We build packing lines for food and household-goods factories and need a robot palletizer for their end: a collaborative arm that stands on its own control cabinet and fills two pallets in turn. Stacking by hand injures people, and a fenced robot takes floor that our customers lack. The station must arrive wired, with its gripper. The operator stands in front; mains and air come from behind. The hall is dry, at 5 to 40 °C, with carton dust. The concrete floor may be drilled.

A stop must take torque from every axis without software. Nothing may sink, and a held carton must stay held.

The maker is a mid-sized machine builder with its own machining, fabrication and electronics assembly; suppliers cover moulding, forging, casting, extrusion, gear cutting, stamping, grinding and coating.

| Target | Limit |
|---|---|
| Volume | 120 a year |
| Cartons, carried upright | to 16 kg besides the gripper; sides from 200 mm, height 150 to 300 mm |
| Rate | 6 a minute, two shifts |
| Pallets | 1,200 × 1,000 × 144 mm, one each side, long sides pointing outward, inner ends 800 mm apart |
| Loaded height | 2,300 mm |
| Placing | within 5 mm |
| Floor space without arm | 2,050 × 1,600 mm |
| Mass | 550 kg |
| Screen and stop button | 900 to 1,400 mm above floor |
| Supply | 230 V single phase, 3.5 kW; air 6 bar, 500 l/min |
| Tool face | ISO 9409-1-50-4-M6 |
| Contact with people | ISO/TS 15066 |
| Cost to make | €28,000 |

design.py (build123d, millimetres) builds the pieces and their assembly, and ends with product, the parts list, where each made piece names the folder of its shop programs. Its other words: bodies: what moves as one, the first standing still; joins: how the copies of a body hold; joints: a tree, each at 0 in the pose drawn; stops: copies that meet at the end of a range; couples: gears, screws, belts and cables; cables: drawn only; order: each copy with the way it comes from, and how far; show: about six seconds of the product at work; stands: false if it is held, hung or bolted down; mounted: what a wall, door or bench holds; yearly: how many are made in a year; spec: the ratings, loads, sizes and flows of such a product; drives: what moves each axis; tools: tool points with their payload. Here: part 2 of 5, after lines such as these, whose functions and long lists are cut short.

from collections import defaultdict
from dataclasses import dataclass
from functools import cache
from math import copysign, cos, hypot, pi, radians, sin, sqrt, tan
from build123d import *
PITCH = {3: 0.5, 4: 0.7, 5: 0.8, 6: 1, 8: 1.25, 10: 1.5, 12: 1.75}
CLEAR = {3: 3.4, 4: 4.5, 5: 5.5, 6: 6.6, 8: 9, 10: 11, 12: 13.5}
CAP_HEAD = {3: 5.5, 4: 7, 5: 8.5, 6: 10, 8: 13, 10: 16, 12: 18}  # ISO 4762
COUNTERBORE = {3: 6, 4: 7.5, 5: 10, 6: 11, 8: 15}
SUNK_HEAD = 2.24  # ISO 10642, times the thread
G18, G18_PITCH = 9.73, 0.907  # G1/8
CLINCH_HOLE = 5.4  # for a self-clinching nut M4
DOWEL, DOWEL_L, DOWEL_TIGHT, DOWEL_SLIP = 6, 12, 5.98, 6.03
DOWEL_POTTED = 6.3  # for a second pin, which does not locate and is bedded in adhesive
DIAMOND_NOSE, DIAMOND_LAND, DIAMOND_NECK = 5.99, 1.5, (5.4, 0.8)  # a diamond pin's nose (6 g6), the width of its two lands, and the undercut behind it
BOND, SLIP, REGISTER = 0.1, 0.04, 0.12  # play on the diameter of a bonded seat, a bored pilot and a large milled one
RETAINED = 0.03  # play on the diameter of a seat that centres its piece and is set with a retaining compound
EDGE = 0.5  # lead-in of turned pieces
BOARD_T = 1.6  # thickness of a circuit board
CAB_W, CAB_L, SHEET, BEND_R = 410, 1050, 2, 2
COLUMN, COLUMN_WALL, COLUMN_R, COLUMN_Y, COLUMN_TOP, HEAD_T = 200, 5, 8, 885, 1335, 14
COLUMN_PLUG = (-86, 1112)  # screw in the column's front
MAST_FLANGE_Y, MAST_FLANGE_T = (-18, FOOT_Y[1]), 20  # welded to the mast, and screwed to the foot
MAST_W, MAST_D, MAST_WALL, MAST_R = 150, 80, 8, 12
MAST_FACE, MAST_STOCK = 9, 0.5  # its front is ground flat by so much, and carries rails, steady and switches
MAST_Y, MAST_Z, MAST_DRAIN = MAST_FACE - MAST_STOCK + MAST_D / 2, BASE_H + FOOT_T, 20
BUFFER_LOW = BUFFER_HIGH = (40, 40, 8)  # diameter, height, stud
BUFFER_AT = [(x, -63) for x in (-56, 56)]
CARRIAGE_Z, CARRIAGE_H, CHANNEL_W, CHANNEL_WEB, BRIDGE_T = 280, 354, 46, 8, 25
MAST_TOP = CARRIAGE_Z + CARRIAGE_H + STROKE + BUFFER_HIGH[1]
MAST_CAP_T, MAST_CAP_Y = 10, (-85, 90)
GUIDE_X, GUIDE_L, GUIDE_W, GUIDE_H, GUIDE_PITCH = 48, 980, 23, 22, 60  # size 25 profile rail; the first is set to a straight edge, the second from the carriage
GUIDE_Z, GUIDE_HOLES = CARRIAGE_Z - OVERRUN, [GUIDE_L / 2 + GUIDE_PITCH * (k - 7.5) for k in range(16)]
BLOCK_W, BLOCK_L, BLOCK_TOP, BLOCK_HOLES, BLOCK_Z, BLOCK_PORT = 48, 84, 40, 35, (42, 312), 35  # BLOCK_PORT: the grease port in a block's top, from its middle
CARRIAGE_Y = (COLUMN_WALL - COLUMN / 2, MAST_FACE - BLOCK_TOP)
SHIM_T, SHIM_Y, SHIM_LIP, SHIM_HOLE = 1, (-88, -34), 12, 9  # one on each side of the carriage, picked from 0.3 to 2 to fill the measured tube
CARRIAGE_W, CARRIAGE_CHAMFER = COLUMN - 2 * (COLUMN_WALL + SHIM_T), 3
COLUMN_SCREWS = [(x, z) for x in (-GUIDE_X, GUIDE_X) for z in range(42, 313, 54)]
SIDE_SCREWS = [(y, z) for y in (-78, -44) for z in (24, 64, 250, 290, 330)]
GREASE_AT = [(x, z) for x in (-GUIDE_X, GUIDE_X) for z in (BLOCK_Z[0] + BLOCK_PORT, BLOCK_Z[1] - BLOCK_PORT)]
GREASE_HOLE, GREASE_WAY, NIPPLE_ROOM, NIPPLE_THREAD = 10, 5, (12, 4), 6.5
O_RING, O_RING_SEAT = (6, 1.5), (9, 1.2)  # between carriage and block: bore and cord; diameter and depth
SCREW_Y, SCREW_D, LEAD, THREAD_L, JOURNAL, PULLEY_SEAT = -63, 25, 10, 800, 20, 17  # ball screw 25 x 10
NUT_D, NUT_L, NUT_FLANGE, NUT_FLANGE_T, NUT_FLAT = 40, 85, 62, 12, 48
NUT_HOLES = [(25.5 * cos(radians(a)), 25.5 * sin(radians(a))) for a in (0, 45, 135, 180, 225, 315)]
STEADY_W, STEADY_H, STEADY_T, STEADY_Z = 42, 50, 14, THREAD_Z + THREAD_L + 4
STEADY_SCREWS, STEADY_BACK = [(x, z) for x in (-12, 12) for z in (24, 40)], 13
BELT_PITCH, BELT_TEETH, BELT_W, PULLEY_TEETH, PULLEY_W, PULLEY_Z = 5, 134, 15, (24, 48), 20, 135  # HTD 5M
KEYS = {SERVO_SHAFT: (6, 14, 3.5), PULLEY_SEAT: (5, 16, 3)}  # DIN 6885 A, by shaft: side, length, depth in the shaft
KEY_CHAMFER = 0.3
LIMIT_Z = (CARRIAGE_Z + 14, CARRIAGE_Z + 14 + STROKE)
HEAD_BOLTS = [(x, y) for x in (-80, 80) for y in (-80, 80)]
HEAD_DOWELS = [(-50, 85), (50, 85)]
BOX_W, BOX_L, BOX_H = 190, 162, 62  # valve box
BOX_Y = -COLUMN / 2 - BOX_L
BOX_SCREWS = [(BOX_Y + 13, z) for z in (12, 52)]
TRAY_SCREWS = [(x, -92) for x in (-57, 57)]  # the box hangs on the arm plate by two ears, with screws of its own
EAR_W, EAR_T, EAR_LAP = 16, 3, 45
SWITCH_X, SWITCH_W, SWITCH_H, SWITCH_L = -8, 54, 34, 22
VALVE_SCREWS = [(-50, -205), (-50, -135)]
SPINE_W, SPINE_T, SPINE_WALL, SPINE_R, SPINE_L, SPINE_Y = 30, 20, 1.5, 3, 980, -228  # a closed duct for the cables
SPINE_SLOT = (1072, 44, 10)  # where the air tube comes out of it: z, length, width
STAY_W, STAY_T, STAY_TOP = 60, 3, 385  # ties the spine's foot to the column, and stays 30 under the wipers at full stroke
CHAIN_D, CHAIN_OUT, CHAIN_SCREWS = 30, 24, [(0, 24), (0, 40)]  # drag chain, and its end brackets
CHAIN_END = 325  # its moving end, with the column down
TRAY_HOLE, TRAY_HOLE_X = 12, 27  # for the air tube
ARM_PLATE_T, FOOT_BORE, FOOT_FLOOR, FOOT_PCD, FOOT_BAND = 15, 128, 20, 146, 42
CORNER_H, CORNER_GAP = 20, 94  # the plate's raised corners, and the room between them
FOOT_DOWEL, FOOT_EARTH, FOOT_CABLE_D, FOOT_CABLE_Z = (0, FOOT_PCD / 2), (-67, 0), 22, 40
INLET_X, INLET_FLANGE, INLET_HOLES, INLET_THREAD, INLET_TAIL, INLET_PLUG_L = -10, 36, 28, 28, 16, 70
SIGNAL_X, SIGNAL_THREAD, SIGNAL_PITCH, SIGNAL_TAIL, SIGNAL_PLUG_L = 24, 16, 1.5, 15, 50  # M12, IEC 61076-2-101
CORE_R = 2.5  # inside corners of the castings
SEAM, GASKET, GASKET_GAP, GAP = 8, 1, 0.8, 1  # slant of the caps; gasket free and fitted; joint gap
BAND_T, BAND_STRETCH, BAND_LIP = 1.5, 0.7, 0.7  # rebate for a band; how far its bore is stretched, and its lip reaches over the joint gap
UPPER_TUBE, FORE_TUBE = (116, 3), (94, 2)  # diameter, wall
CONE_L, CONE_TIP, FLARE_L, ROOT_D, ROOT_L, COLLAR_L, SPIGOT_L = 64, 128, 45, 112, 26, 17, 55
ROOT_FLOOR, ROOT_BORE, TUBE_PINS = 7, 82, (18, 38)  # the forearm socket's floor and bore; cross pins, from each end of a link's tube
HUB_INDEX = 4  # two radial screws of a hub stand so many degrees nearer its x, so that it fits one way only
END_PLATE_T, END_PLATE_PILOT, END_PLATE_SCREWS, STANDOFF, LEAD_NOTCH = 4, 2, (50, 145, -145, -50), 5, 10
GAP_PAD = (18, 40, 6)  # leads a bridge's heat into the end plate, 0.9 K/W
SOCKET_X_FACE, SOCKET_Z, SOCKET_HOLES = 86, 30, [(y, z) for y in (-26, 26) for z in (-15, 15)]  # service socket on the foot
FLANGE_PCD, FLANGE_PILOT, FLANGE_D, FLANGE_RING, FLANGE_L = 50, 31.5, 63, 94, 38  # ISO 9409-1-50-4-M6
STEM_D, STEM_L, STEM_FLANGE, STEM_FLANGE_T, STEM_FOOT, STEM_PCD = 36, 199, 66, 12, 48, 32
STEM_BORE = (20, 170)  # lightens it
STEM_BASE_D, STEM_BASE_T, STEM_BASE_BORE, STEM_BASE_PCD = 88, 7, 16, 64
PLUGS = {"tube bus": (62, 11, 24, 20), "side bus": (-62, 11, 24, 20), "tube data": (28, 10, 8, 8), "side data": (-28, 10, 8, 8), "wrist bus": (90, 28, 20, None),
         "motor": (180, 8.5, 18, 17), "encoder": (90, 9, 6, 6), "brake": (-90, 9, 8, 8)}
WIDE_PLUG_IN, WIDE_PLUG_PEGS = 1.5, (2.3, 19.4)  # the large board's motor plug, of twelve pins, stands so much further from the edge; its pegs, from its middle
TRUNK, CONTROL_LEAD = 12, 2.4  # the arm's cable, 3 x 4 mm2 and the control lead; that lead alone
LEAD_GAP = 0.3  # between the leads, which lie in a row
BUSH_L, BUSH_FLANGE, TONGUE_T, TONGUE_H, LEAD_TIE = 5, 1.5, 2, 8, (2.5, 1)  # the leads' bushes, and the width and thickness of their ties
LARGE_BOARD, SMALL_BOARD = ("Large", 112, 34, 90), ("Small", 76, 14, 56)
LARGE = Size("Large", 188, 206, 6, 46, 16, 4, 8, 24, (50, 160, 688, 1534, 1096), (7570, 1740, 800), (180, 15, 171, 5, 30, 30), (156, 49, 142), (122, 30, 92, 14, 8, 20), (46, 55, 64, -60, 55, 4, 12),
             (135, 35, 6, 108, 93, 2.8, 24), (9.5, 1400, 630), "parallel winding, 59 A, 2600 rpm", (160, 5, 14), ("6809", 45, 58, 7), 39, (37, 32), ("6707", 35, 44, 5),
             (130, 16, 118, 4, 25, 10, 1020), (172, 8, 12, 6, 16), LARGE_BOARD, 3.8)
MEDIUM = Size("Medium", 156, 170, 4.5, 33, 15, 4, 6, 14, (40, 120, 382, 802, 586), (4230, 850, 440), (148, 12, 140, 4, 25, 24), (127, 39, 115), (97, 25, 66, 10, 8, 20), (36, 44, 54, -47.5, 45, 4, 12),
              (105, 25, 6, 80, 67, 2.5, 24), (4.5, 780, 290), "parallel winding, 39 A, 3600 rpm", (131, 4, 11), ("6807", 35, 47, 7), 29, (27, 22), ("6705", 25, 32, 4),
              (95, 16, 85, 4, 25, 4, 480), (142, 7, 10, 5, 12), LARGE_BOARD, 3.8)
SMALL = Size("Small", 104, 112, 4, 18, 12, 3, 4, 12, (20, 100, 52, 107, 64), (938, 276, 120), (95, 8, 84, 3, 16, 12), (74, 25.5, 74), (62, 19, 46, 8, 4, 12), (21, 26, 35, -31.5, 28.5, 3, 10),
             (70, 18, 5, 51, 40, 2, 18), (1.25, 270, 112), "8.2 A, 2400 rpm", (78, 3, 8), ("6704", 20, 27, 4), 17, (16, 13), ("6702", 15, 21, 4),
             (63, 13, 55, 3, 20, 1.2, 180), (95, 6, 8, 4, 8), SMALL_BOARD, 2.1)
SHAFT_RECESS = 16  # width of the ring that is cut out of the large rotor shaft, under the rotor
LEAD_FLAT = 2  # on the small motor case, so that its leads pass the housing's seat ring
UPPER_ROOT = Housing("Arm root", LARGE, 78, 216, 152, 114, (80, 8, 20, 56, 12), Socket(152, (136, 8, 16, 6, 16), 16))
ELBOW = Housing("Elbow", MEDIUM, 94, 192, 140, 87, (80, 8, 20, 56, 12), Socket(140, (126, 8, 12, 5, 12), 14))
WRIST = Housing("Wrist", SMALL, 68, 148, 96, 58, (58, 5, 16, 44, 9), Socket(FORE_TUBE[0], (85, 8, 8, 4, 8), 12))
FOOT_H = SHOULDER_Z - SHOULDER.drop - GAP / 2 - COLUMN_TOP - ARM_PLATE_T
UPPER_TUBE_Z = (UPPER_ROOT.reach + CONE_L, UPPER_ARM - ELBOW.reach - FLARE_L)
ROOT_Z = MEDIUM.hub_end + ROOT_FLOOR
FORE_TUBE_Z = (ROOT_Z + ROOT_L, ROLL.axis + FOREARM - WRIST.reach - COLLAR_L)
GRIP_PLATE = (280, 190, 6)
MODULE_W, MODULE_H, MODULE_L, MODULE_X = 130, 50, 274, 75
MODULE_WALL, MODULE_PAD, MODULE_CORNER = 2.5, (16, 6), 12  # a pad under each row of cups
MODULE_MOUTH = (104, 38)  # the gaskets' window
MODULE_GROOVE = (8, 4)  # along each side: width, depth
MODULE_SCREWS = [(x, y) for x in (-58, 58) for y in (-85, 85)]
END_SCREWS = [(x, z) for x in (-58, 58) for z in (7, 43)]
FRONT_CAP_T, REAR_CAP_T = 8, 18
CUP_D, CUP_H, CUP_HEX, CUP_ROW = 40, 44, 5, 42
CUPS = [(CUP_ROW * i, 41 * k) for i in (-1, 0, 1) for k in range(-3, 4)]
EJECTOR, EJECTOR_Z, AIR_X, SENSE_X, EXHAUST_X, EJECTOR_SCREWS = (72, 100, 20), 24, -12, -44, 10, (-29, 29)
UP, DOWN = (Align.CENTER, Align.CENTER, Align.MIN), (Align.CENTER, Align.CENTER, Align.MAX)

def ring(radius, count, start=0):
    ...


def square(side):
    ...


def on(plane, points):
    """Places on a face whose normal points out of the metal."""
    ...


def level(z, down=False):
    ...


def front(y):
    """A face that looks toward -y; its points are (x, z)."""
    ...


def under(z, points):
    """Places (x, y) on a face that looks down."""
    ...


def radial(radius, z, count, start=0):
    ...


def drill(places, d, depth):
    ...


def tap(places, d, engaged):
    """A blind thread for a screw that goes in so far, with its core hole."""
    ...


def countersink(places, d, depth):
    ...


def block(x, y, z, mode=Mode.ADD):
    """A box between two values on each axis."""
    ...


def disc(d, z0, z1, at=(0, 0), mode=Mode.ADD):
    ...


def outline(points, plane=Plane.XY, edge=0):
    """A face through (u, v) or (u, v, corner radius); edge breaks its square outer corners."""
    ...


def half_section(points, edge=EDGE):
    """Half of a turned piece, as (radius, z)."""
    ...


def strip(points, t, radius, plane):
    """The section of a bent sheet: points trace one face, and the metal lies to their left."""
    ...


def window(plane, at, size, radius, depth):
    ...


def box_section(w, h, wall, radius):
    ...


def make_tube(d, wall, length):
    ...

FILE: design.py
@cache
def make_mast():
    with BuildPart() as mast:
        extrude(Pos(0, MAST_Y, MAST_TOP) * box_section(MAST_W, MAST_D, MAST_WALL, MAST_R), MAST_Z + MAST_FLANGE_T - MAST_TOP)
        block((-MAST_W / 2, MAST_W / 2), (MAST_FACE - MAST_STOCK, MAST_FACE), (MAST_Z, MAST_TOP), Mode.SUBTRACT)
        face = front(MAST_FACE)
        drill(on(face, [(x, GUIDE_Z + z) for x in (-GUIDE_X, GUIDE_X) for z in GUIDE_HOLES]), 6, MAST_WALL)
        drill(on(face, [(x, STEADY_Z + z) for x, z in STEADY_SCREWS]), 6, MAST_WALL)
        drill(on(face, [(x, z) for x in (-13, 13) for z in LIMIT_Z]), 4, MAST_WALL)
    return mast.part


@cache
def make_mast_cap():
    with BuildPart() as cap:
        with BuildSketch(level(MAST_TOP)):
            with Locations((0, sum(MAST_CAP_Y) / 2)):
                RectangleRounded(MAST_W + 10, MAST_CAP_Y[1] - MAST_CAP_Y[0], 10)
        extrude(amount=MAST_CAP_T)
        drill(on(level(MAST_TOP + MAST_CAP_T), BUFFER_AT), BUFFER_HIGH[2], MAST_CAP_T)
    return cap.part


BLOCK_SCREWS = [(x + u, z + v) for x in (-GUIDE_X, GUIDE_X) for z in BLOCK_Z for u, v in square(BLOCK_HOLES)]
BLOCK_GRIP = 33  # carriage left under the heads of the blocks' screws
GREASE_PORTS = [Pos(x, CARRIAGE_Y[1], z) * Rot(-90, 0, 0) for x, z in GREASE_AT]


def side_screws(width):
    """On both sides of something so wide; z from the carriage's underside."""
    return [Pos(side * width / 2, y, z) * Rot(0, side * 90, 0) for side in (1, -1) for y, z in SIDE_SCREWS]


@cache
def make_carriage():
    """Joins blocks, ball nut and column; z from its underside"""
    with BuildPart() as carriage:
        block((-CARRIAGE_W / 2, CARRIAGE_W / 2), CARRIAGE_Y, (0, CARRIAGE_H))
        chamfer(carriage.edges().filter_by(Axis.Z).group_by(Axis.Y)[0], CARRIAGE_CHAMFER)  # clear of the tube's corners
        channel = [(-CHANNEL_W / 2, BRIDGE_T, 11), (CHANNEL_W / 2, BRIDGE_T, 11), (CHANNEL_W / 2, CARRIAGE_H), (-CHANNEL_W / 2, CARRIAGE_H)]
        extrude(outline(channel, front(CARRIAGE_Y[0] + CHANNEL_WEB)), COLUMN, dir=(0, 1, 0), mode=Mode.SUBTRACT)
        drill(under(0, [(0, SCREW_Y)]), NUT_D + 0.1, BRIDGE_T + 12)
        tap(under(0, [(x, SCREW_Y + y) for x, y in NUT_HOLES]), 6, 13)
        face = front(CARRIAGE_Y[0])
        drill(on(face, BLOCK_SCREWS), CLEAR[6], CARRIAGE_Y[1] - CARRIAGE_Y[0])
        drill(on(face, BLOCK_SCREWS), COUNTERBORE[6], CARRIAGE_Y[1] - CARRIAGE_Y[0] - BLOCK_GRIP)
        tap(on(face, COLUMN_SCREWS), 6, 15)
        tap(side_screws(CARRIAGE_W), 6, 15)
        drill(on(face, GREASE_AT), *NIPPLE_ROOM)
        drill(on(face, GREASE_AT), 6, NIPPLE_ROOM[1] + NIPPLE_THREAD + 2)
        drill(on(face, GREASE_AT), GREASE_WAY, CARRIAGE_Y[1] - CARRIAGE_Y[0])
        drill(GREASE_PORTS, *O_RING_SEAT)
    return carriage.part


@cache
def make_column_shim():
    """Hangs on the carriage by its lip while the column slides over it; x from the carriage's side, y from its own middle"""
    top, middle = CARRIAGE_H + 2 * SHIM_T, sum(SHIM_Y) / 2
    with BuildPart() as shim:
        extrude(strip([(SHIM_T, 6), (SHIM_T, top), (-SHIM_LIP, top)], SHIM_T, SHIM_T, Plane.XZ), (SHIM_Y[1] - SHIM_Y[0]) / 2, both=True)
        drill(on(Plane.YZ.offset(SHIM_T), [(y - middle, z) for y, z in SIDE_SCREWS]), SHIM_HOLE, SHIM_T)
    return shim.part


@cache
def make_screw_steady():
    """Holds the ball screw's upper bearing; z from its underside"""
    with BuildPart() as steady:
        side = [(SCREW_Y - 21, 0), (MAST_FACE, 0), (MAST_FACE, STEADY_H), (MAST_FACE - STEADY_BACK, STEADY_H), (MAST_FACE - STEADY_BACK, STEADY_T), (SCREW_Y - 21, STEADY_T)]
        extrude(outline(side, Plane.YZ), STEADY_W / 2, both=True)
        drill(under(0, [(0, SCREW_Y)]), 32.02, 9)  # bearing 6804, free along its axis
        drill(under(0, [(0, SCREW_Y)]), 28, STEADY_T)
        drill(on(front(MAST_FACE - STEADY_BACK), STEADY_SCREWS), CLEAR[6], STEADY_BACK)
    return steady.part


@cache
def make_column():
    with BuildPart() as column:
        extrude(Pos(0, 0, CARRIAGE_Z) * box_section(COLUMN, COLUMN, COLUMN_WALL, COLUMN_R), COLUMN_TOP - HEAD_T - CARRIAGE_Z)
        countersink(on(front(-COLUMN / 2), [(x, CARRIAGE_Z + z) for x, z in COLUMN_SCREWS]), 6, COLUMN_WALL)
        countersink([Pos(0, 0, CARRIAGE_Z) * p for p in side_screws(COLUMN)], 6, COLUMN_WALL)
        drill(on(front(-COLUMN / 2), [(x, CARRIAGE_Z + z) for x, z in GREASE_AT]), GREASE_HOLE, COLUMN_WALL)
        drill(on(front(-COLUMN / 2), [COLUMN_PLUG]), 4, COLUMN_WALL)
    return column.part


@cache
def make_column_head():
    with BuildPart() as head:
        with BuildSketch():
            RectangleRounded(COLUMN, COLUMN, COLUMN_R)
        extrude(amount=HEAD_T)
        drill(on(level(HEAD_T), HEAD_BOLTS), 12, HEAD_T)
        drill(on(level(HEAD_T), HEAD_DOWELS), DOWEL_TIGHT, HEAD_T)
    return head.part


@cache
def make_spine_stay():
    nose = SPINE_Y - CHAIN_OUT - STAY_T
    with BuildPart() as stay:
        extrude(strip([(-COLUMN / 2, STAY_TOP), (nose, STAY_TOP), (nose, CHAIN_END)], STAY_T, STAY_T, Plane.YZ), STAY_W / 2, both=True)
        window(level(STAY_TOP), (0, SPINE_Y), (SPINE_W + 0.6, SPINE_T + 0.6), SPINE_R, STAY_T)
        drill(on(front(nose), [(x, CHAIN_END + z) for x, z in CHAIN_SCREWS]), 5, STAY_T)
    return stay.part


@cache
def make_valve_tray():
    """Floor and front of the valve box. Its low sides end level with the arm plate's corners; z from its underside."""
    half, bend, rear = BOX_W / 2 - SHEET, BEND_R + SHEET, -COLUMN / 2
    with BuildPart() as tray:
        extrude(strip([(BOX_Y, BOX_H - SHEET), (BOX_Y, 0), (BOX_Y + 25, 0)], SHEET, BEND_R, Plane.YZ), half - bend - 1, both=True)
        extrude(strip([(-half, BOX_Y + 22), (-half, BOX_Y), (half, BOX_Y), (half, BOX_Y + 22)], SHEET, BEND_R, level(bend + 1)), BOX_H - SHEET - bend - 3, dir=(0, 0, 1))
        extrude(strip([(-half, CORNER_H), (-half, 0), (half, 0), (half, CORNER_H)], SHEET, BEND_R, front(rear)), BOX_L - 25, dir=(0, -1, 0))
        floor = level(SHEET)
        drill(on(floor, VALVE_SCREWS), 4, SHEET)
        drill(on(floor, [(TRAY_HOLE_X, SPINE_Y)]), TRAY_HOLE, SHEET)
        window(floor, (0, SPINE_Y), (SPINE_W - 2 * SPINE_WALL, SPINE_T - 2 * SPINE_WALL), SPINE_R - SPINE_WALL, SHEET)
        window(front(BOX_Y), (SWITCH_X, BOX_H / 2), (SWITCH_W - 6, SWITCH_H - 6), 1, SHEET)
        drill(on(Plane.YZ.offset(half), BOX_SCREWS), CLINCH_HOLE, 2 * half)
    return tray.part


@cache
def make_tray_ear():
    """Welded from inside to a side of the tray, it lies on the arm plate's corner beside the washer; turned over, it is the left one. z from its middle"""
    (x, y), rear, side = TRAY_SCREWS[1], -COLUMN / 2, BOX_W / 2 - SHEET
    inner, outer, end = x - EAR_W / 2, x + EAR_W / 2, y + EAR_W / 2
    shape = [(side - 12, rear - EAR_LAP, 3), (side, rear - EAR_LAP), (side, rear + 6, 3), (outer, rear + 6, 2), (outer, end, 3), (inner, end, 3), (inner, rear - 4, 10)]
    with BuildPart() as ear:
        extrude(outline(shape), EAR_T / 2, both=True)
        drill(on(level(EAR_T / 2), [(x, y)]), CLEAR[5], EAR_T)
    return ear.part


@cache
def make_valve_cover():
    half = BOX_W / 2
    with BuildPart() as cover:
        extrude(strip([(half, 0), (half, BOX_H), (-half, BOX_H), (-half, 0)], SHEET, BEND_R, front(BOX_Y)), BOX_L - 1, dir=(0, 1, 0))
        drill(on(Plane.YZ.offset(half), BOX_SCREWS), CLEAR[4], BOX_W)
    return cover.part


@cache
def make_cable_spine():
    """z from the floor."""
    with BuildPart() as spine:
        extrude(Pos(0, 0, COLUMN_TOP + ARM_PLATE_T) * box_section(SPINE_W, SPINE_T, SPINE_WALL, SPINE_R), -SPINE_L)
        with BuildSketch(Plane.YZ.offset(SPINE_W / 2)):
            with Locations((0, SPINE_SLOT[0])):
                SlotOverall(*SPINE_SLOT[1:], rotation=90)
        extrude(amount=-SPINE_WALL, mode=Mode.SUBTRACT)
    return spine.part


# ================================================================ arm: joints
def seam_plane(size, z, lift=0.0):
    """The slanted parting of barrel and cap; its normal points toward the output."""
    return Plane((-size.bulge, 0, z), x_dir=(cos(radians(SEAM)), 0, -sin(radians(SEAM))), z_dir=(sin(radians(SEAM)), 0, cos(radians(SEAM)))).offset(lift)


def branch_plane(h, x):
    """Across the branch, looking out of it."""
    return Plane((x, 0, h.axis), x_dir=(0, 0, 1), z_dir=(1, 0, 0))


def hub_holes(size, radius, z):
    first, *between, last = radial(radius, z, size.hub[2], 180 / size.hub[2])
    return [Rot(0, 0, -HUB_INDEX) * first, *between, Rot(0, 0, HUB_INDEX) * last]


def radial_screws(size):
    """Where the screws that hold a hub stand: z from the mouth of its socket, looking out."""
    return hub_holes(size, size.neck / 2 - BAND_T - 0.3, -size.hub_l / 2)


def tap_hub(size, z):
    outer = size.hub[0] / 2
    tap(hub_holes(size, outer, z), size.hub[3], size.hub[4] + 0.3 - (size.neck / 2 - BAND_T - outer))


def sink_hub_screws(size, mouth):
    places = [mouth * p for p in radial_screws(size)]
    countersink(places, size.hub[3], (size.neck - size.hub[0]) / 2)
    drill([p * Pos(0, 0, 1) for p in places], SUNK_HEAD * size.hub[3], 1)


@cache
def housing_skin(h, spare=20):
    """Neck, barrel and branch, blended, and longer than the housing at each end."""
    s = h.size
    step, back = s.gap - s.step, (0, 0, 180)
    with BuildPart() as skin:
        with Locations((0, 0, step)):
            Cylinder(s.neck / 2, s.step + spare, align=UP, rotation=back)
        with BuildSketch(level(step)):
            with Locations(Rot(back)):
                Circle(s.neck / 2)
        with BuildSketch(level(step - 1.4 * s.bulge)):
            with Locations(Pos(-s.bulge, 0) * Rot(back)):
                Circle(s.barrel / 2)
        loft(ruled=True)
        with Locations((-s.bulge, 0, step - 1.4 * s.bulge)):
            Cylinder(s.barrel / 2, h.length + spare, align=DOWN, rotation=back)
        with Locations(branch_plane(h, 0)):
            Cylinder(h.branch / 2, h.reach + spare, align=UP, rotation=back)
        crease = [e for e in skin.edges() if all(abs(hypot(p.Y, p.Z - h.axis) - h.branch / 2) < 0.01 and p.X < s.neck / 2 + 0.01 for p in (e @ 0.3, e @ 0.7))]
        fillet(crease, s.blend)
    return skin.part


@cache
def housing_room(h):
    """The cored hollow: round the motor, and into the branch, clear of the ring that seats the reducer."""
    s = h.size
    ring_back = s.seat - s.case[2]
    with BuildPart() as barrel:
        disc(s.barrel - 2 * s.wall, ring_back, s.gap - h.length, (-s.bulge, 0))
        split(bisect_by=seam_plane(s, h.seam, GASKET_GAP + 2 * s.cap_screw))
        fillet([e for e in barrel.edges() if e.geom_type != GeomType.LINE], CORE_R)
    with BuildPart() as room:
        with Locations(branch_plane(h, 0)):
            if h.bolts:
                Cylinder(h.branch / 2 - s.wall, h.reach - h.bolts[4], align=UP, rotation=(0, 0, 180))
                fillet(room.edges().filter_by(GeomType.CIRCLE).sort_by(Axis.X)[-1], CORE_R)
            else:
                Cylinder(s.hub[0] / 2 - 4, h.reach + 20, align=UP, rotation=(0, 0, 180))
        disc(s.neck - 1, ring_back, s.gap + 20, mode=Mode.SUBTRACT)
        add(barrel.part)
        disc(s.barrel - 2 * s.rim, h.axis, s.gap - h.length - 20, (-s.bulge, 0))
    return room.part

@cache
def make_housing(h):
    s = h.size
    end = s.gap - GAP / 2
    with BuildPart() as housing:
        add(housing_skin(h))
        split(bisect_by=level(end, True))
        split(bisect_by=seam_plane(s, h.seam, GASKET_GAP))
        split(bisect_by=branch_plane(h, h.reach), keep=Keep.BOTTOM)
        add(housing_room(h), mode=Mode.SUBTRACT)
        disc(s.flange[0] + 1, s.seat, end, mode=Mode.SUBTRACT)
        disc(s.case[0] + REGISTER, s.seat - s.case[2] - 1, end, mode=Mode.SUBTRACT)
        with Locations((0, 0, s.seat)):
            Cone(s.case[0] / 2, s.case[0] / 2 + EDGE, EDGE, align=DOWN, mode=Mode.SUBTRACT)
        drill(on(level(s.seat), s.flange_holes), s.flange[3], s.case[2] + 1)
        for x, y in s.cap_holes:
            drill([Pos(x - s.bulge, y, h.seam - x * tan(radians(SEAM))) * Rot(180, 0, 0)], s.cap_screw, 2 * s.cap_screw + 3)
        mouth = branch_plane(h, h.reach)
        if h.bolts:
            circle, screw, _, pilot, wall = h.bolts
            drill(on(mouth, [(0, 0)]), pilot + SLIP, wall + 1)
            drill(on(mouth, ring(circle / 2, 8, 22.5)), screw, wall + 1)
            drill(on(mouth, [(-circle / 2, 0)]), DOWEL_TIGHT, wall + 1)
        else:
            drill(on(mouth, [(0, 0)]), s.hub[0] + REGISTER, s.hub_l)
            with Locations(mouth):
                Cone(s.hub[0] / 2, s.hub[0] / 2 + EDGE, EDGE, align=DOWN, mode=Mode.SUBTRACT)
            with BuildSketch(mouth):  # rebate for the band
                Circle(s.neck / 2 + 12)
                Circle(s.neck / 2 - BAND_T, mode=Mode.SUBTRACT)
            extrude(amount=-s.hub_l, mode=Mode.SUBTRACT)
            sink_hub_screws(s, mouth.location)
    return housing.part


CAP_WALL, CAP_GRIP, CAP_DRAFT = 3, 3, 1  # wall, what is left under a screw's head, draft
GRILLE = (0.13, 0.06, 0.028)  # its middle, pitch and width, as shares of the cap's diameter


def drafted(d, z, z0, z1, at, sense=1, mode=Mode.ADD):
    """A round with the cap's draft from z0 to z1: d across at z, and wider toward +z if sense is 1."""
    with Locations((*at, z0)):
        Cone(*(d / 2 + sense * (end - z) * tan(radians(CAP_DRAFT)) for end in (z0, z1)), z1 - z0, align=UP, mode=mode)


@cache
def cap_room(s):
    """The hollow of a cap, round its screw bosses."""
    floor = CAP_WALL - s.cap
    with BuildPart() as room:
        drafted(s.barrel - 2 * CAP_WALL, 0, floor, s.cap, (-s.bulge, 0))
        fillet(room.edges().filter_by(GeomType.CIRCLE).sort_by(Axis.Z)[0], s.blend + 1 - CAP_WALL)
        with BuildSketch(level(floor - 1)) as bosses:
            with Locations((-s.bulge, 0)):
                with PolarLocations(hypot(*s.cap_holes[0]) + 10, 4, 45):
                    SlotCenterToCenter(20, COUNTERBORE[s.cap_screw] + 5.5)
        extrude(bosses.sketch, 2 * s.cap + 2, taper=CAP_DRAFT / 2, mode=Mode.SUBTRACT)
        fillet(room.edges(Select.NEW).filter_by_position(Axis.Z, floor - 1, s.cap - 1), CAP_WALL / 2)  # where the bosses meet floor and wall
    return room.part


@cache
def make_cap(s):
    """Its origin is on the joint's axis, level with the middle of the seam."""
    top = -s.cap
    with BuildPart() as cap:
        drafted(s.barrel, 0, top, s.cap, (-s.bulge, 0))
        fillet(cap.edges().filter_by(GeomType.CIRCLE).sort_by(Axis.Z)[0], s.blend + 1)
        add(cap_room(s), mode=Mode.SUBTRACT)
        split(bisect_by=seam_plane(s, 0), keep=Keep.BOTTOM)
        for x, y in s.cap_holes:
            seat = -x * tan(radians(SEAM)) - CAP_GRIP
            drafted(CLEAR[s.cap_screw] + 0.2, seat, seat - 1, s.cap, (x - s.bulge, y), -1, Mode.SUBTRACT)
            drafted(COUNTERBORE[s.cap_screw], seat, top - 1, seat, (x - s.bulge, y), -1, Mode.SUBTRACT)
        with BuildSketch(level(top)):  # grille: five grooves, which run out over the rim
            with Locations((GRILLE[0] * s.barrel - s.bulge, 0)):
                with GridLocations(GRILLE[1] * s.barrel, 0, 5, 1):
                    Rectangle(GRILLE[2] * s.barrel, s.barrel + 4)
        extrude(amount=1, taper=10, mode=Mode.SUBTRACT)
    return cap.part


@cache
def make_cap_gasket(s):
    with BuildPart() as gasket:
        disc(s.barrel - 0.5, 0, GASKET)
        Hole(s.barrel / 2 - s.rim)
        drill(on(level(GASKET), [(x / cos(radians(SEAM)), y) for x, y in s.cap_holes]), CLEAR[s.cap_screw] + 0.3, GASKET)
    return gasket.part


def make_band(s):
    """Flat rubber ring over the hub's screws and the joint gap, as it is before it is stretched on."""
    return make_tube(s.neck, BAND_T + BAND_STRETCH, s.hub_l + BAND_LIP)


def make_foot_band():
    return make_tube(LARGE.neck, BAND_T + BAND_STRETCH, FOOT_BAND + BAND_LIP)


def make_forearm_band():
    return make_tube(MEDIUM.neck, BAND_T + BAND_STRETCH, MEDIUM.hub_l + ROOT_FLOOR + BAND_LIP)


@cache
def make_motor_case(s):
    """Holds stator and bearing; its skirt reaches round the brake and centres the end plate"""
    stator, bearing = (s.motor[0] + BOND) / 2, (s.bearing[2] + 0.02) / 2
    body, outer, skirt = (s.body[0] + SLIP) / 2, s.case[0] / 2, s.skirt / 2
    ledge, floor, lip = s.motor[0] / 2 - s.motor[5] + 0.6, -s.body[1] - 1, s.case_rear + 2
    with BuildPart() as case:
        revolve(half_section([(body, 0), (s.flange[0] / 2, 0), (s.flange[0] / 2, s.seat), (outer, s.seat), (outer, floor - 4), (s.slim, floor - 4, 0), (s.slim, s.skirt_end), (skirt, s.skirt_end),
                              (skirt, s.case_rear), (bearing - 2.5, s.case_rear), (bearing - 2.5, lip), (bearing, lip), (bearing, s.end_wall), (ledge, s.end_wall), (ledge, s.stack_rear),
                              (stator, s.stack_rear), (stator, floor), (body, floor)], 0.3), Axis.Z)
        drill(on(level(0), s.flange_holes), CLEAR[s.flange[3]], s.case[1])
        drill(under(s.case_rear, ring(s.brake[2] / 2, 3, 60)), s.brake[3], s.end_wall - s.case_rear)
        tap(under(s.skirt_end, s.plate_holes), 3, 6)
        block((-LEAD_NOTCH / 2, LEAD_NOTCH / 2), (-s.slim, s.slim), (s.skirt_end, s.skirt_end + LEAD_NOTCH), Mode.SUBTRACT)  # leads of brake and encoder
        drill(radial(s.slim + 1, s.lead_z, 1, 180), s.lead_hole, s.slim - ledge + 2)  # motor leads
        if s is SMALL:
            block((-s.slim, LEAD_FLAT - s.slim), (-s.slim, s.slim), (s.skirt_end, s.lead_z + s.lead_hole), Mode.SUBTRACT)
    return case.part


def wave_grip(s):
    """Metal under the heads of the screws that hold the rotor shaft."""
    return s.wave[6] - s.wave[5] - 1


def recess_radius(s):
    """The inner wall of a rotor shaft's recess, just clear of the screws' heads."""
    return (s.wave[4] - CAP_HEAD[s.wave[5]] - 0.4) / 2


@cache
def turned_rotor_shaft(s):
    end, seat, journal = s.wave[3], (s.motor[4] - BOND) / 2, s.bearing[1] / 2
    collar, seat_end, tail = s.stack_front + 2, s.stack_rear - 2, s.ring_face + 3
    with BuildPart() as shaft:
        revolve(half_section([((s.wave[2] + SLIP) / 2, collar + 3), (seat + 2, collar + 3), (seat + 2, collar), (seat, collar), (seat, seat_end), (journal + 0.9, seat_end), (journal + 0.9, s.end_wall), (journal, s.end_wall),
                              (journal, tail), (s.shaft_bore / 2, tail), (s.shaft_bore / 2, end), ((s.wave[2] + SLIP) / 2, end)], 0.3), Axis.Z)
    return shaft.part


@cache
def make_rotor_shaft(s):
    end, journal, seat_end, tail = s.wave[3], s.bearing[1] / 2, s.stack_rear - 2, s.ring_face + 3
    with BuildPart() as shaft:
        add(turned_rotor_shaft(s))
        holes = under(seat_end, ring(s.wave[4] / 2, 6))
        drill(holes, CLEAR[s.wave[5]], end - seat_end)
        if s is LARGE:  # one recess takes all the screws' heads, and lightens the rotor
            with BuildSketch(level(seat_end)):
                Circle(recess_radius(s) + SHAFT_RECESS)
                Circle(recess_radius(s), mode=Mode.SUBTRACT)
            extrude(amount=end - seat_end - wave_grip(s), mode=Mode.SUBTRACT)
        else:
            drill(holes, CAP_HEAD[s.wave[5]] + 0.4, end - seat_end - wave_grip(s))
        for side in (-1, 1):  # two flats drive the brake's hub, and their ends stop it
            block((side * s.flats / 2, side * journal), (-journal, journal), (tail, s.case_rear - 1), Mode.SUBTRACT)
    return shaft.part


def hub_inside(s, top):
    """The side of a hub that faces the reducer, from the tube's seat outward."""
    tube, relief, pilot, skirt, face = (s.tube_bearing[1] + RETAINED) / 2, s.wave[1] / 2 + 2, (s.output[0] + SLIP) / 2, s.body[2] / 2 + 0.5, s.output[1]
    return [(tube, top), (tube, face + 2.2, 0), (tube + 0.2, face + 2, 0), (relief, face + 2), (relief, face), (pilot, face), (pilot, face - 2), (skirt, face - 2), (skirt, s.hub_start)]


def output_holes(s):
    return ring(s.output[2] / 2, s.output[3], 180 / s.output[3])


@cache
def make_hub(s):
    outer, boss = s.hub[0] / 2, s.tube[0] / 2 + 4
    with BuildPart() as hub:
        revolve(half_section([*hub_inside(s, s.hub_end + 5), (outer, s.hub_start), (outer, s.hub_end), (boss, s.hub_end), (boss, s.hub_end + 5)]), Axis.Z)
        drill(on(level(s.hub_end), output_holes(s)), CLEAR[s.output[4]], s.hub[1])
        drill(on(level(s.hub_end), [s.output_dowel]), DOWEL_TIGHT, s.hub[1])
        tap_hub(s, s.hub_start + s.hub_l / 2)
    return hub.part


FLANGE_FACE = SMALL.gap + FLANGE_L
FLANGE_GRIP = 15  # under the heads of the flange's screws


@cache
def make_tool_flange():
    s = SMALL
    pilot, step = (FLANGE_PILOT + 0.02) / 2, FLANGE_FACE - 14
    with BuildPart() as flange:
        revolve(half_section([*hub_inside(s, FLANGE_FACE - 6), (s.neck / 2 - 1, s.hub_start), (s.neck / 2 - 1, step - 9, 2), (FLANGE_RING / 2, step - 9), (FLANGE_RING / 2, step, 2),
                              (FLANGE_D / 2, step), (FLANGE_D / 2, FLANGE_FACE, 2), (pilot, FLANGE_FACE), (pilot, FLANGE_FACE - 6)]), Axis.Z)
        face = level(FLANGE_FACE)
        drill(on(face, output_holes(s)), CLEAR[s.output[4]], FLANGE_FACE - s.output[1])
        drill(on(face, output_holes(s)), COUNTERBORE[s.output[4]], FLANGE_FACE - s.output[1] - FLANGE_GRIP)
        tap(on(face, ring(FLANGE_PCD / 2, 4, 45)), 6, 13)
        drill(on(face, [(FLANGE_PCD / 2, 0)]), DOWEL_TIGHT, DOWEL_L / 2 + 3)
        drill(under(s.output[1], [s.output_dowel]), DOWEL_TIGHT, DOWEL_L / 2 + 3)
    return flange.part


@cache
def make_output_tube(s):
    """Shields the cables and carries the output's code ring, from a shoulder in the hub to a bearing in the end plate"""
    body, bore, seat = s.tube[0] / 2, s.tube[1] / 2, s.tube_bearing[1] / 2
    rear, nose, shoulders = s.tube_bearing_rear - 0.5, s.hub_end + 5, (s.ring_face + 2.5, s.output[1] + 2)
    with BuildPart() as tube:
        revolve(half_section([(bore, rear), (seat, rear), (seat, shoulders[0]), *((body, z, 0) for z in shoulders), (seat, shoulders[1]), (seat, nose), (bore, nose)], 0.3), Axis.Z)
    return tube.part


def lead_row(s):
    """Thickness and width of two cores with the control lead between them."""
    return max(s.core, CONTROL_LEAD), 2 * (s.core + LEAD_GAP) + CONTROL_LEAD


@cache
def lead_bush(bore, s):
    """Keeps the leads in the middle of a bore, clear of its rim. They are laid in through its slit and tied to its tongue, so that no pull or twist reaches a plug"""
    thick, width = lead_row(s)
    side = [(width / 2, 0), (width / 2, TONGUE_H - 2), (width / 2 + 1, TONGUE_H - 2), (width / 2 + 1, TONGUE_H)]
    with BuildPart() as bush:
        disc(bore - 2 * BOND, -BUSH_L, 0)
        chamfer(bush.edges().sort_by(Axis.Z)[0], EDGE)
        disc(bore + 2, 0, BUSH_FLANGE)
        window(level(BUSH_FLANGE), (-0.5, 0), (thick + 1, width + 1), 1, BUSH_FLANGE + BUSH_L)
        fillet([edge for k in (0, -1) for edge in bush.faces().sort_by(Axis.Z)[k].inner_wires()[0].edges()], 0.7)
        block((-bore, 0), (-thick / 2 - 0.1, thick / 2 + 0.1), (-BUSH_L, BUSH_FLANGE), Mode.SUBTRACT)
        extrude(outline(side + [(-y, z) for y, z in side[::-1]], Plane.YZ.offset(thick / 2)), TONGUE_T, dir=(1, 0, 0))
    return bush.part


def make_tube_bush(s):
    return lead_bush(s.tube[1], s)


def make_board_bush(s):
    return lead_bush(s.board[2], s)


@cache
def make_end_plate(s):
    """Closes the motor case: carries the tube's bearing and the encoder's reader, and cools the drive board"""
    bore, pilot, outer = (s.tube_bearing[2] + 0.02) / 2, (s.skirt - REGISTER) / 2, s.slim + 1
    with BuildPart() as plate:
        revolve(half_section([(bore, s.plate_face), (pilot, s.plate_face), (pilot, s.skirt_end), (outer, s.skirt_end), (outer, s.plate_back), (bore, s.plate_back)], 0.3), Axis.Z)
        countersink(under(s.plate_back, s.plate_holes), 3, END_PLATE_T)
        drill(under(s.plate_back, board_holes(s.board) + s.reader_holes), 3, END_PLATE_T + END_PLATE_PILOT)
    return plate.part


def board_plug(board, name):
    """Where a plug stands on a drive board."""
    inset = PLUGS[name][1] + (WIDE_PLUG_IN if board is LARGE_BOARD and name == "motor" else 0)
    return ring(board[1] / 2 - inset, 1, PLUGS[name][0])[0]


def bridge_x(board):
    """Where the row of power transistors stands."""
    return board_plug(board, "motor")[0] + (12.5 if board is LARGE_BOARD else 9.5)


def board_holes(board):
    return ring(board[3] / 2, 3)


@cache
def make_drive_board(board):
    """The bare board"""
    with BuildPart() as pcb:
        disc(board[1], 0, BOARD_T)
        Hole(board[2] / 2)
        drill(on(level(BOARD_T), board_holes(board)), 3.2, BOARD_T)
        if board is LARGE_BOARD:  # pegs of the motor plug
            drill(on(level(BOARD_T), [(board_plug(board, "motor")[0] - WIDE_PLUG_PEGS[0], side * WIDE_PLUG_PEGS[1]) for side in (-1, 1)]), 3, BOARD_T)
    return pcb.part


# ================================================================ arm: foot and links
@cache
def make_arm_plate():
    with BuildPart() as plate:
        with BuildSketch():
            RectangleRounded(COLUMN, COLUMN, COLUMN_R)
        extrude(amount=ARM_PLATE_T + CORNER_H)
        with BuildSketch(level(ARM_PLATE_T)):  # leaves the four corners standing
            Circle(LARGE.neck / 2 + 0.5)
            Rectangle(COLUMN, CORNER_GAP)
            Rectangle(CORNER_GAP, COLUMN)
        extrude(amount=CORNER_H, mode=Mode.SUBTRACT)
        drill(under(0, HEAD_BOLTS), 13, ARM_PLATE_T + CORNER_H)
        tap(on(level(ARM_PLATE_T + CORNER_H), TRAY_SCREWS), 5, 10)
        drill(under(0, [FOOT_DOWEL]), DOWEL_TIGHT, ARM_PLATE_T)
        drill(under(0, HEAD_DOWELS), DOWEL_SLIP, DOWEL_L / 2 + 3)
        drill(under(0, ring(FOOT_PCD / 2, 8, 22.5)), CLEAR[8], ARM_PLATE_T)
        drill(under(0, ring(FOOT_PCD / 2, 8, 22.5)), COUNTERBORE[8], 8.5)
        drill(under(0, [(0, 0)]), FOOT_BORE - 8 + REGISTER, ARM_PLATE_T)  # pilot of the foot
    return plate.part


@cache
def make_arm_foot():
    s = LARGE
    outer, socket, pilot, bore = s.neck / 2, (s.hub[0] + REGISTER) / 2, FOOT_BORE / 2 - 4, FOOT_BORE / 2 - 9
    with BuildPart() as foot:
        revolve(half_section([(bore, -4), (pilot, -4), (pilot, 0), (outer, 0), (outer, FOOT_H - FOOT_BAND), (outer - BAND_T, FOOT_H - FOOT_BAND), (outer - BAND_T, FOOT_H), (socket, FOOT_H),
                              (socket, FOOT_H - s.hub_l), (socket - 7, FOOT_H - s.hub_l), (socket - 7, FOOT_FLOOR), (bore, FOOT_FLOOR)]), Axis.Z)
        drill(under(0, ring(FOOT_PCD / 2, 8, 22.5)), 8, FOOT_FLOOR)
        drill(under(0, [FOOT_DOWEL]), DOWEL_SLIP, FOOT_FLOOR)
        drill(under(0, [FOOT_EARTH]), 6, FOOT_FLOOR)
        sink_hub_screws(s, Pos(0, 0, FOOT_H))
        block((SOCKET_X_FACE, outer), (-outer, outer), (0, 2 * SOCKET_Z), Mode.SUBTRACT)  # flat for the service socket
        flat = Plane.YZ.offset(SOCKET_X_FACE)
        drill(on(flat, [(0, SOCKET_Z + 4)]), 16, 10)
        tap(on(flat, [(y, SOCKET_Z + z) for y, z in SOCKET_HOLES]), 4, 5)
        block((-outer, outer), (-outer, -SOCKET_X_FACE), (0, 2 * SOCKET_Z), Mode.SUBTRACT)  # flat for the arm's connectors
        flat = front(-SOCKET_X_FACE)
        drill(on(flat, [(INLET_X, FOOT_CABLE_Z)]), FOOT_CABLE_D, INLET_TAIL)
        tap(on(flat, [(INLET_X + x, FOOT_CABLE_Z + z) for x, z in square(INLET_HOLES)]), 3, 4)
        drill(on(flat, [(SIGNAL_X, FOOT_CABLE_Z)]), SIGNAL_THREAD, SIGNAL_TAIL + 2)
    return foot.part


def tube_pins(tube, end, inward=1, angle=0):
    """Flush pins through a link's tube into a spigot: they clock the link and back up its bond"""
    return [p for z in TUBE_PINS for p in radial(tube[0] / 2, end + inward * z, 1, angle)]


@cache
def make_link_hub(h):
    """Screwed to a branch's end, on a pilot and a dowel. The link slides over it, and lays its screws bare when it comes off"""
    (circle, screw, _, pilot, _), s = h.bolts, h.socket
    bore, outer, cup, web = h.size.tube[1] / 2, s.hub[0] / 2, circle / 2 + CAP_HEAD[screw] / 2 + 0.8, s.hub[1]
    with BuildPart() as hub:
        revolve(half_section([(bore, -4), (pilot / 2, -4), (pilot / 2, 0), (outer, 0), (outer, s.floor), (cup, s.floor), (cup, web), (bore, web)]), Axis.Z)
        drill(under(0, ring(circle / 2, 8, 22.5)), CLEAR[screw], web)
        drill(under(0, [(-circle / 2, 0)]), DOWEL_SLIP, web)
        tap_hub(s, GAP + s.hub_l / 2)
    return hub.part


LINK_MOUTH = Location(level(GAP, True))


def fitting(s, outside, tube, length, pins):
    """A tube's end fitting, z from the branch's end: a socket for the link's hub, and a spigot that is bonded into the tube and pinned at an angle."""
    socket, outer, spigot = (s.hub[0] + REGISTER) / 2, s.neck / 2 - BAND_T, (tube[0] - 2 * tube[1] - 2 * BOND) / 2
    bore, end = spigot - 5, length + SPIGOT_L
    with BuildPart() as piece:
        revolve(half_section([(bore, s.floor), (socket, s.floor), (socket, GAP), (outer, GAP), (outer, s.floor), (s.neck / 2, s.floor), *outside, (spigot, length), (spigot, end), (bore, end)]), Axis.Z)
        sink_hub_screws(s, LINK_MOUTH)
        drill(tube_pins(tube, length, angle=pins), DOWEL_TIGHT, DOWEL_L)
    return piece.part


@cache
def make_shoulder_cone():
    s = UPPER_ROOT.socket
    return fitting(s, [(s.neck / 2, s.floor + 1, 0), (CONE_TIP / 2, CONE_L, 3)], UPPER_TUBE, CONE_L, 180)


@cache
def make_elbow_flare():
    s = ELBOW.socket
    return fitting(s, [(s.neck / 2, s.floor + 1, 0), (UPPER_TUBE[0] / 2, FLARE_L - 12, 30), (UPPER_TUBE[0] / 2, FLARE_L, 0)], UPPER_TUBE, FLARE_L, 180)


@cache
def make_wrist_spigot():
    return fitting(WRIST.socket, [(FORE_TUBE[0] / 2, COLLAR_L)], FORE_TUBE, COLLAR_L, 0)


ROOT_MOUTH = Location(level(MEDIUM.hub_start, True))


@cache
def make_forearm_root():
    """Takes J4's hub in a socket, as the housings do, so that the forearm comes off from outside."""
    s, end = MEDIUM, FORE_TUBE_Z[0]
    socket, outer, spigot, bore = (s.hub[0] + REGISTER) / 2, s.neck / 2 - BAND_T, (FORE_TUBE[0] - 2 * FORE_TUBE[1] - 2 * BOND) / 2, ROOT_BORE / 2
    with BuildPart() as root:
        revolve(half_section([(bore, s.hub_end), (socket, s.hub_end), (socket, s.hub_start), (outer, s.hub_start), (outer, ROOT_Z), (ROOT_D / 2, ROOT_Z), (ROOT_D / 2, ROOT_Z + 2, 0),
                              (FORE_TUBE[0] / 2, ROOT_Z + 14, 25), (FORE_TUBE[0] / 2, end, 0), (spigot, end), (spigot, end + SPIGOT_L), (bore, end + SPIGOT_L)]), Axis.Z)
        sink_hub_screws(s, ROOT_MOUTH)
        drill(tube_pins(FORE_TUBE, end), DOWEL_TIGHT, DOWEL_L)
    return root.part


def link_pins(tube, ends):
    return tube_pins(tube, 0) + tube_pins(tube, ends[1] - ends[0], -1)


@cache
def link_tube(tube, ends):
    with BuildPart() as link:
        add(make_tube(*tube, ends[1] - ends[0]), rotation=(0, 0, 90))
        drill(link_pins(tube, ends)[::2], DOWEL_SLIP, DOWEL_L)  # at each end the outer pin clocks the fitting
        drill(link_pins(tube, ends)[1::2], DOWEL_POTTED, DOWEL_L)
    return link.part


def make_upper_tube():
    return link_tube(UPPER_TUBE, UPPER_TUBE_Z)


def make_forearm_tube():
    return link_tube(FORE_TUBE, FORE_TUBE_Z)


# ================================================================ gripper
@cache
def make_stem():
    """Its face on z = 0 meets the tool flange (ISO 9409-1-50-4-M6)."""
    r, pilot = STEM_D / 2, FLANGE_PILOT / 2 - 0.01
    with BuildPart() as stem:
        revolve(half_section([(0, -4), (pilot, -4), (pilot, 0), (STEM_FLANGE / 2, 0), (STEM_FLANGE / 2, STEM_FLANGE_T), (r, STEM_FLANGE_T, 1.5), (r, STEM_L - 75, 0), (STEM_FOOT / 2, STEM_L - 8, 0), (STEM_FOOT / 2, STEM_L), (0, STEM_L)]), Axis.Z)
        drill(under(-4, [(0, 0)]), *STEM_BORE)
        drill(under(0, ring(FLANGE_PCD / 2, 4, 45)), CLEAR[6], STEM_FLANGE_T)
        drill(under(0, [(FLANGE_PCD / 2, 0)]), DOWEL_SLIP, STEM_FLANGE_T)
        tap(on(level(STEM_L), ring(STEM_PCD / 2, 4)), 6, 12)
    return stem.part


@cache
def make_stem_base():
    with BuildPart() as base:
        revolve(half_section([(STEM_BASE_BORE / 2, 0), (STEM_BASE_D / 2, 0), (STEM_BASE_D / 2, STEM_BASE_T), (STEM_BASE_BORE / 2, STEM_BASE_T)]), Axis.Z)
        countersink(under(0, ring(STEM_PCD / 2, 4)), 6, STEM_BASE_T)
        drill(under(0, ring(STEM_BASE_PCD / 2, 6)), CLEAR[4], STEM_BASE_T)
    return base.part


@cache
def make_gripper_plate():
    width, length, t = GRIP_PLATE
    with BuildPart() as plate:
        with BuildSketch():
            RectangleRounded(width, length, 10)
        extrude(amount=t)
        for x in (-MODULE_X, MODULE_X):
            window(level(t), (x + copysign(8, x), 0), (74, 150), 15, t)  # lightening
        drill(on(level(t), [(m + x, y) for m in (-MODULE_X, MODULE_X) for x, y in MODULE_SCREWS]), CLEAR[4], t)
        drill(on(level(t), ring(STEM_BASE_PCD / 2, 6)), 4, t)
    return plate.part


def module_outside():
    return [(x * MODULE_W / 2, z * MODULE_H, 4) for x, z in ((-1, 0), (1, 0), (1, 1), (-1, 1))]


def side_groove(x, width):
    """Up a module's right side at x."""
    low, high, floor = (MODULE_H - width) / 2, (MODULE_H + width) / 2, x - MODULE_GROOVE[1]
    return [(x, low), (floor, low), (floor, high), (x, high)]


def module_section():
    _, low, high, _ = module_outside()
    right = [low, *((u, z, 1) for u, z in side_groove(MODULE_W / 2, MODULE_GROOVE[0])), high]
    return right + [(-u, z, r) for u, z, r in right[::-1]]


def module_chamber():
    (pad, high), wall, side, corner = MODULE_PAD, MODULE_WALL, MODULE_W / 2 - MODULE_WALL, MODULE_W / 2 - MODULE_CORNER
    right = [(pad / 2, high), (pad / 2, wall), (CUP_ROW - pad / 2, wall), (CUP_ROW - pad / 2, high), (corner, high), (corner, MODULE_CORNER), (side, MODULE_CORNER),
             *side_groove(side, MODULE_GROOVE[0] + 2 * wall), (side, MODULE_H - MODULE_CORNER), (corner, MODULE_H - MODULE_CORNER), (corner, MODULE_H - wall)]
    return [(u, z, 1.5) for u, z in right] + [(-u, z, 1.5) for u, z in right[::-1]]


@cache
def make_gripper_profile():
    with BuildPart() as profile:
        extrude(outline(module_section(), Plane.XZ), MODULE_L / 2, both=True)
        extrude(outline(module_chamber(), Plane.XZ), MODULE_L / 2, both=True, mode=Mode.SUBTRACT)
        drill(under(0, CUPS), G18, MODULE_PAD[1])
        tap(on(level(MODULE_H), MODULE_SCREWS), 4, 6)
        tap(on(front(-MODULE_L / 2), END_SCREWS) + [Rot(0, 0, 180) * p for p in on(front(-MODULE_L / 2), END_SCREWS)], 4, 8)
    return profile.part


def end_cap(t):
    """Lies on z = 0; y is the module's height."""
    with BuildPart() as cap:
        extrude(outline(module_outside()), t)
        drill(on(level(t), END_SCREWS), CLEAR[4], t)
    return cap.part


@cache
def make_front_cap():
    with BuildPart() as cap:
        add(end_cap(FRONT_CAP_T))
        window(level(0, True), (0, -MODULE_H / 2), MODULE_MOUTH, 9, FRONT_CAP_T - 3)  # lightens it
    return cap.part


PORTS = [Pos(x, MODULE_H, REAR_CAP_T / 2) * Rot(-90, 0, 0) for x in (AIR_X, SENSE_X)]


@cache
def make_rear_cap():
    with BuildPart() as cap:
        add(end_cap(REAR_CAP_T))
        drill(on(level(REAR_CAP_T), [(x, EJECTOR_Z) for x in EJECTOR_SCREWS]), CLEAR[4], REAR_CAP_T)
        drill(on(level(REAR_CAP_T), [(EXHAUST_X, EJECTOR_Z)]), 12, REAR_CAP_T)
        drill(PORTS, G18, 9)
        drill(PORTS, 8.8, MODULE_H - EJECTOR_Z + 3)
        drill(under(0, [(x, EJECTOR_Z) for x in (AIR_X, SENSE_X)]), 5, REAR_CAP_T / 2)  # air to the ejector, and the chamber's vacuum to the switch
    return cap.part


@cache
def make_module_gasket():
    with BuildPart() as gasket:
        extrude(outline(module_outside()), GASKET)
        window(level(GASKET), (0, MODULE_H / 2), MODULE_MOUTH, 9, GASKET)
        drill(on(level(GASKET), END_SCREWS), CLEAR[4], GASKET)
    return gasket.part


# ================================================================ bought parts
def thread(d, a, b, male=False, pitch=None):
    return {"male": male, "d": d, "pitch": pitch or PITCH[d], "from": list(a), "to": list(b)}


def threads(d, points, z0, z1, male=False, pitch=None):
    return [thread(d, (*p, z0), (*p, z1), male, pitch) for p in points]


def hexagon(flats, z0, z1, mode=Mode.ADD):
    with BuildSketch(level(min(z0, z1))) as shape:
        RegularPolygon(flats / 2, 6, major_radius=False)
    extrude(shape.sketch, abs(z1 - z0), mode=mode)


@cache
def make_turned(*points):
    with BuildPart() as part:
        revolve(half_section(list(points), 0), Axis.Z)
    return part.part


@cache
def make_screw(kind, d, length):
    key = {3: 2.5, 4: 3, 5: 4, 6: 5, 8: 6, 10: 8, 12: 10}[d]
    head = {"ISO4762": [(d / 2, 0), (CAP_HEAD[d] / 2, 0), (CAP_HEAD[d] / 2, 0.9 * d), (CAP_HEAD[d] / 2 - 0.1 * d, d), (0, d)],
            "ISO7380": [(d / 2, 0), (0.88 * d, 0), (0.88 * d, 0.1 * d), (0.7 * d, 0.35 * d), (0.4 * d, 0.55 * d), (0, 0.55 * d)],
            "ISO10642": [(d / 2, (d - SUNK_HEAD * d) / 2), (SUNK_HEAD * d / 2, 0), (0, 0)],
            "ISO4026": [(d / 2, 0), (0, 0)]}[kind]
    with BuildPart() as screw:
        revolve(half_section([(0, -length), (0.4 * d, -length), (d / 2, 0.1 * d - length), *head], 0), Axis.Z)
        hexagon(key if kind == "ISO4762" else 0.55 * d, head[-1][1], head[-1][1] - 0.4 * d, Mode.SUBTRACT)
    return screw.part


@cache
def make_nut(d, flats, height):
    with BuildPart() as nut:
        hexagon(flats, 0, height)
        Hole(d / 2)
    return nut.part


def make_stud(d, length):
    """Self-clinching: z = 0 is flush with the sheet's far face."""
    return make_turned((0, 0), (d / 2, 0), (d / 2, length - 0.12 * d), (0.38 * d, length), (0, length))


def make_dowel():
    return make_turned((0, 0), (DOWEL / 2, 0), (DOWEL / 2, DOWEL_L), (0, DOWEL_L))


@cache
def make_diamond_pin():
    """Its round shank lies below z = 0. Its nose bears only on two lands, along y, and leaves play along x"""
    shank, nose, land, neck, end, lead = DOWEL / 2, DIAMOND_NOSE / 2, DIAMOND_LAND / 2, DIAMOND_NECK[0] / 2, DOWEL_L / 2, 0.8
    reach = sqrt(nose ** 2 - land ** 2)
    with BuildPart() as pin:
        revolve(half_section([(0, -end), (shank, -end), (shank, 0, 0), (neck, 0), (neck, DIAMOND_NECK[1]), (nose, DIAMOND_NECK[1], 0), (nose, end - lead, 0), (nose - lead, end, 0), (0, end)], 0.3), Axis.Z)
        for side in (-1, 1):
            flank = [(land, reach), (land + reach * tan(radians(30)), 0), (land, -reach), (land, -DOWEL), (DOWEL, -DOWEL), (DOWEL, DOWEL), (land, DOWEL)]
            extrude(outline([(side * x, y) for x, y in flank]), DOWEL_L, dir=(0, 0, 1), mode=Mode.SUBTRACT)
    return pin.part


def make_clinch_nut():
    return make_turned((2, -0.9), (CLINCH_HOLE / 2, -0.9), (CLINCH_HOLE / 2, 0), (3.95, 0), (3.95, 2), (2, 2))


@cache
def make_key(shaft):
    side, length, _ = KEYS[shaft]
    with BuildPart() as key:
        with BuildSketch():
            SlotOverall(length, side)
        extrude(amount=side)
        chamfer(key.faces().sort_by(Axis.Z)[0].edges() + key.faces().sort_by(Axis.Z)[-1].edges(), KEY_CHAMFER)
    return key.part


def key_seat(shaft, z):
    """The floor of a shaft's keyway, on its -x side, under a pulley that stands on z."""
    return Plane((KEYS[shaft][2] - shaft / 2, 0, z + PULLEY_W / 2), x_dir=(0, 0, 1), z_dir=(-1, 0, 0))


@cache
def make_standoff():
    with BuildPart() as post:
        hexagon(5.5, 0, STANDOFF)
        disc(3, -6, 0)
        disc(3, 1, STANDOFF, mode=Mode.SUBTRACT)
    return post.part


@cache
def make_gap_pad():
    with BuildPart() as pad:
        Box(*GAP_PAD)
    return pad.part


@cache
def make_reducer_body(s):
    with BuildPart() as body:
        disc(s.body[0], -s.body[1], s.gap - GAP)
        disc(s.body[2], 0, s.output[1] - 3)
        rims = body.edges().filter_by(GeomType.CIRCLE).sort_by(Axis.Z)
        chamfer([rims[0], rims[-1]], 0.8)
        disc(s.flange[0], 0, s.flange[1])
        drill(on(level(s.flange[1]), s.flange_holes), CLEAR[s.flange[3]], s.flange[1])
        disc(s.output[0] + 0.9, 2, s.output[1], mode=Mode.SUBTRACT)  # the output turns in here, on its crossed rollers
        Hole(s.wave[1] / 2 + 0.45)
    return body.part

@cache
def make_reducer_output(s):
    with BuildPart() as output:
        disc(s.output[0], 2.3, s.output[1])
        chamfer(output.edges().filter_by(GeomType.CIRCLE), 0.6)
        drill(on(level(s.output[1]), output_holes(s)), s.output[4], 2.5 * s.output[4])
        drill(on(level(s.output[1]), [s.output_dowel]), DOWEL_SLIP, DOWEL_L / 2 + 1)
        Hole(s.wave[1] / 2 + 0.45)
    return output.part


@cache
def make_wave_generator(s):
    with BuildPart() as shaft:
        disc(s.wave[1], s.wave[3], s.output[1] + 1)
        disc(s.wave[2], s.wave[3], -s.body[1] - 0.4)
        chamfer(shaft.edges().filter_by(GeomType.CIRCLE).sort_by(Axis.Z)[0], 0.6)
        drill(under(s.wave[3], ring(s.wave[4] / 2, 6)), s.wave[5], s.wave[5] + 2.5)
        Hole(s.wave[0] / 2)
    return shaft.part


@cache
def make_stator(s):
    outer, _, tall, bore, _, rim, slots = s.motor
    with BuildPart() as stator:
        disc(outer - 2 * rim, s.stack_rear - tall, s.stack_front + tall)
        Hole(bore / 2 + 1.3)
        chamfer(stator.edges().filter_by(GeomType.CIRCLE), 0.3 * tall)
        disc(outer, s.stack_rear, s.stack_front)
        Hole(bore / 2)
    return stator.part


def make_rotor(s):
    outer = s.motor[3] - 1.2  # 0.6 of air gap
    return make_tube(outer, (outer - s.motor[4]) / 2, s.motor[1] + 4)


def make_inner_ring(bore, outer, width):
    """With its balls, as a ridge."""
    land, ball = bore / 2 + 0.15 * (outer - bore), bore / 2 + 0.3 * (outer - bore)
    return make_turned((bore / 2, 0.4), (bore / 2 + 0.4, 0), (land, 0), (land, 0.3 * width), (ball, 0.3 * width), (ball, 0.7 * width), (land, 0.7 * width), (land, width), (bore / 2 + 0.4, width), (bore / 2, width - 0.4))


def make_outer_ring(bore, outer, width):
    inner, race, land = (bore / 2 + k * (outer - bore) + 0.03 for k in (0.15, 0.3, 0.37))
    return make_turned((inner, 0.3), (land, 0.3), (land, 0), (outer / 2 - 0.4, 0), (outer / 2, 0.4), (outer / 2, width - 0.4), (outer / 2 - 0.4, width), (land, width), (land, width - 0.3), (inner, width - 0.3),
                       (inner, 0.7 * width + 0.03), (race, 0.7 * width + 0.03), (race, 0.3 * width - 0.03), (inner, 0.3 * width - 0.03))


def make_wave_spring(s):
    return make_tube(s.bearing[2] - 0.4, 1.6, 1)


@cache
def make_brake(s):
    with BuildPart() as brake:
        disc(s.brake[0], s.brake_rear, s.case_rear)
        chamfer(brake.edges().filter_by(GeomType.CIRCLE), 0.6)
        disc(s.brake[2] - 8, s.case_rear - 5.3, s.case_rear - 2.7, mode=Mode.SUBTRACT)  # the disc runs between plate and armature
        drill(under(s.brake_rear, ring(s.brake[2] / 2, 3, 60)), CLEAR[s.brake[3]], s.brake[1])
        Hole(s.bearing[1] / 2 + 5.5)
    return brake.part


@cache
def make_brake_disc(s):
    with BuildPart() as rotor:
        disc(s.brake[2] - 9, s.case_rear - 5, s.case_rear - 3)
        disc(s.bearing[1] + 10, s.brake_rear - 1, s.case_rear - 1)
        with BuildSketch(level(s.case_rear)):
            Circle((s.bearing[1] + RETAINED) / 2)
            Rectangle(s.flats + RETAINED, 2 * s.bearing[1], mode=Mode.INTERSECT)
        extrude(amount=-s.brake[1] - 1, mode=Mode.SUBTRACT)
    return rotor.part


def make_motor_code_ring(s):
    bore, track, z = (s.bearing[1] + RETAINED) / 2, s.bearing[1] / 2 + 4, s.ring_face
    return make_turned((bore, z + 7), (track + 4.5, z + 7), (track + 4.5, z), (track, z), (track, z + 3), (bore, z + 3))


def make_output_code_ring(s):
    """Lies between the tube's shoulder and its bearing."""
    bore, track, sleeve, z, end = (s.tube_bearing[1] + RETAINED) / 2, s.bearing[1] / 2 + 3, s.tube_bearing[1] / 2 + 0.9, s.ring_face, s.tube_bearing_rear + s.tube_bearing[3]
    return make_turned((bore, z + 2.5), (track, z + 2.5), (track, z), (sleeve, z), (sleeve, end), (bore, end))


@cache
def make_reader(s):
    outer = s.bearing[1] / 2 + 15.5
    with BuildPart() as reader:
        disc(2 * outer, s.plate_face, s.reader)
        disc(s.tube_bearing[1] + 3, s.plate_face, s.reader, mode=Mode.SUBTRACT)
        drill(on(level(s.reader), s.reader_holes), 3.2, BOARD_T)
        block((-6, 6), (1 - outer, 6 - outer), (s.reader, s.reader + 4))  # socket of the flat cable
    return reader.part
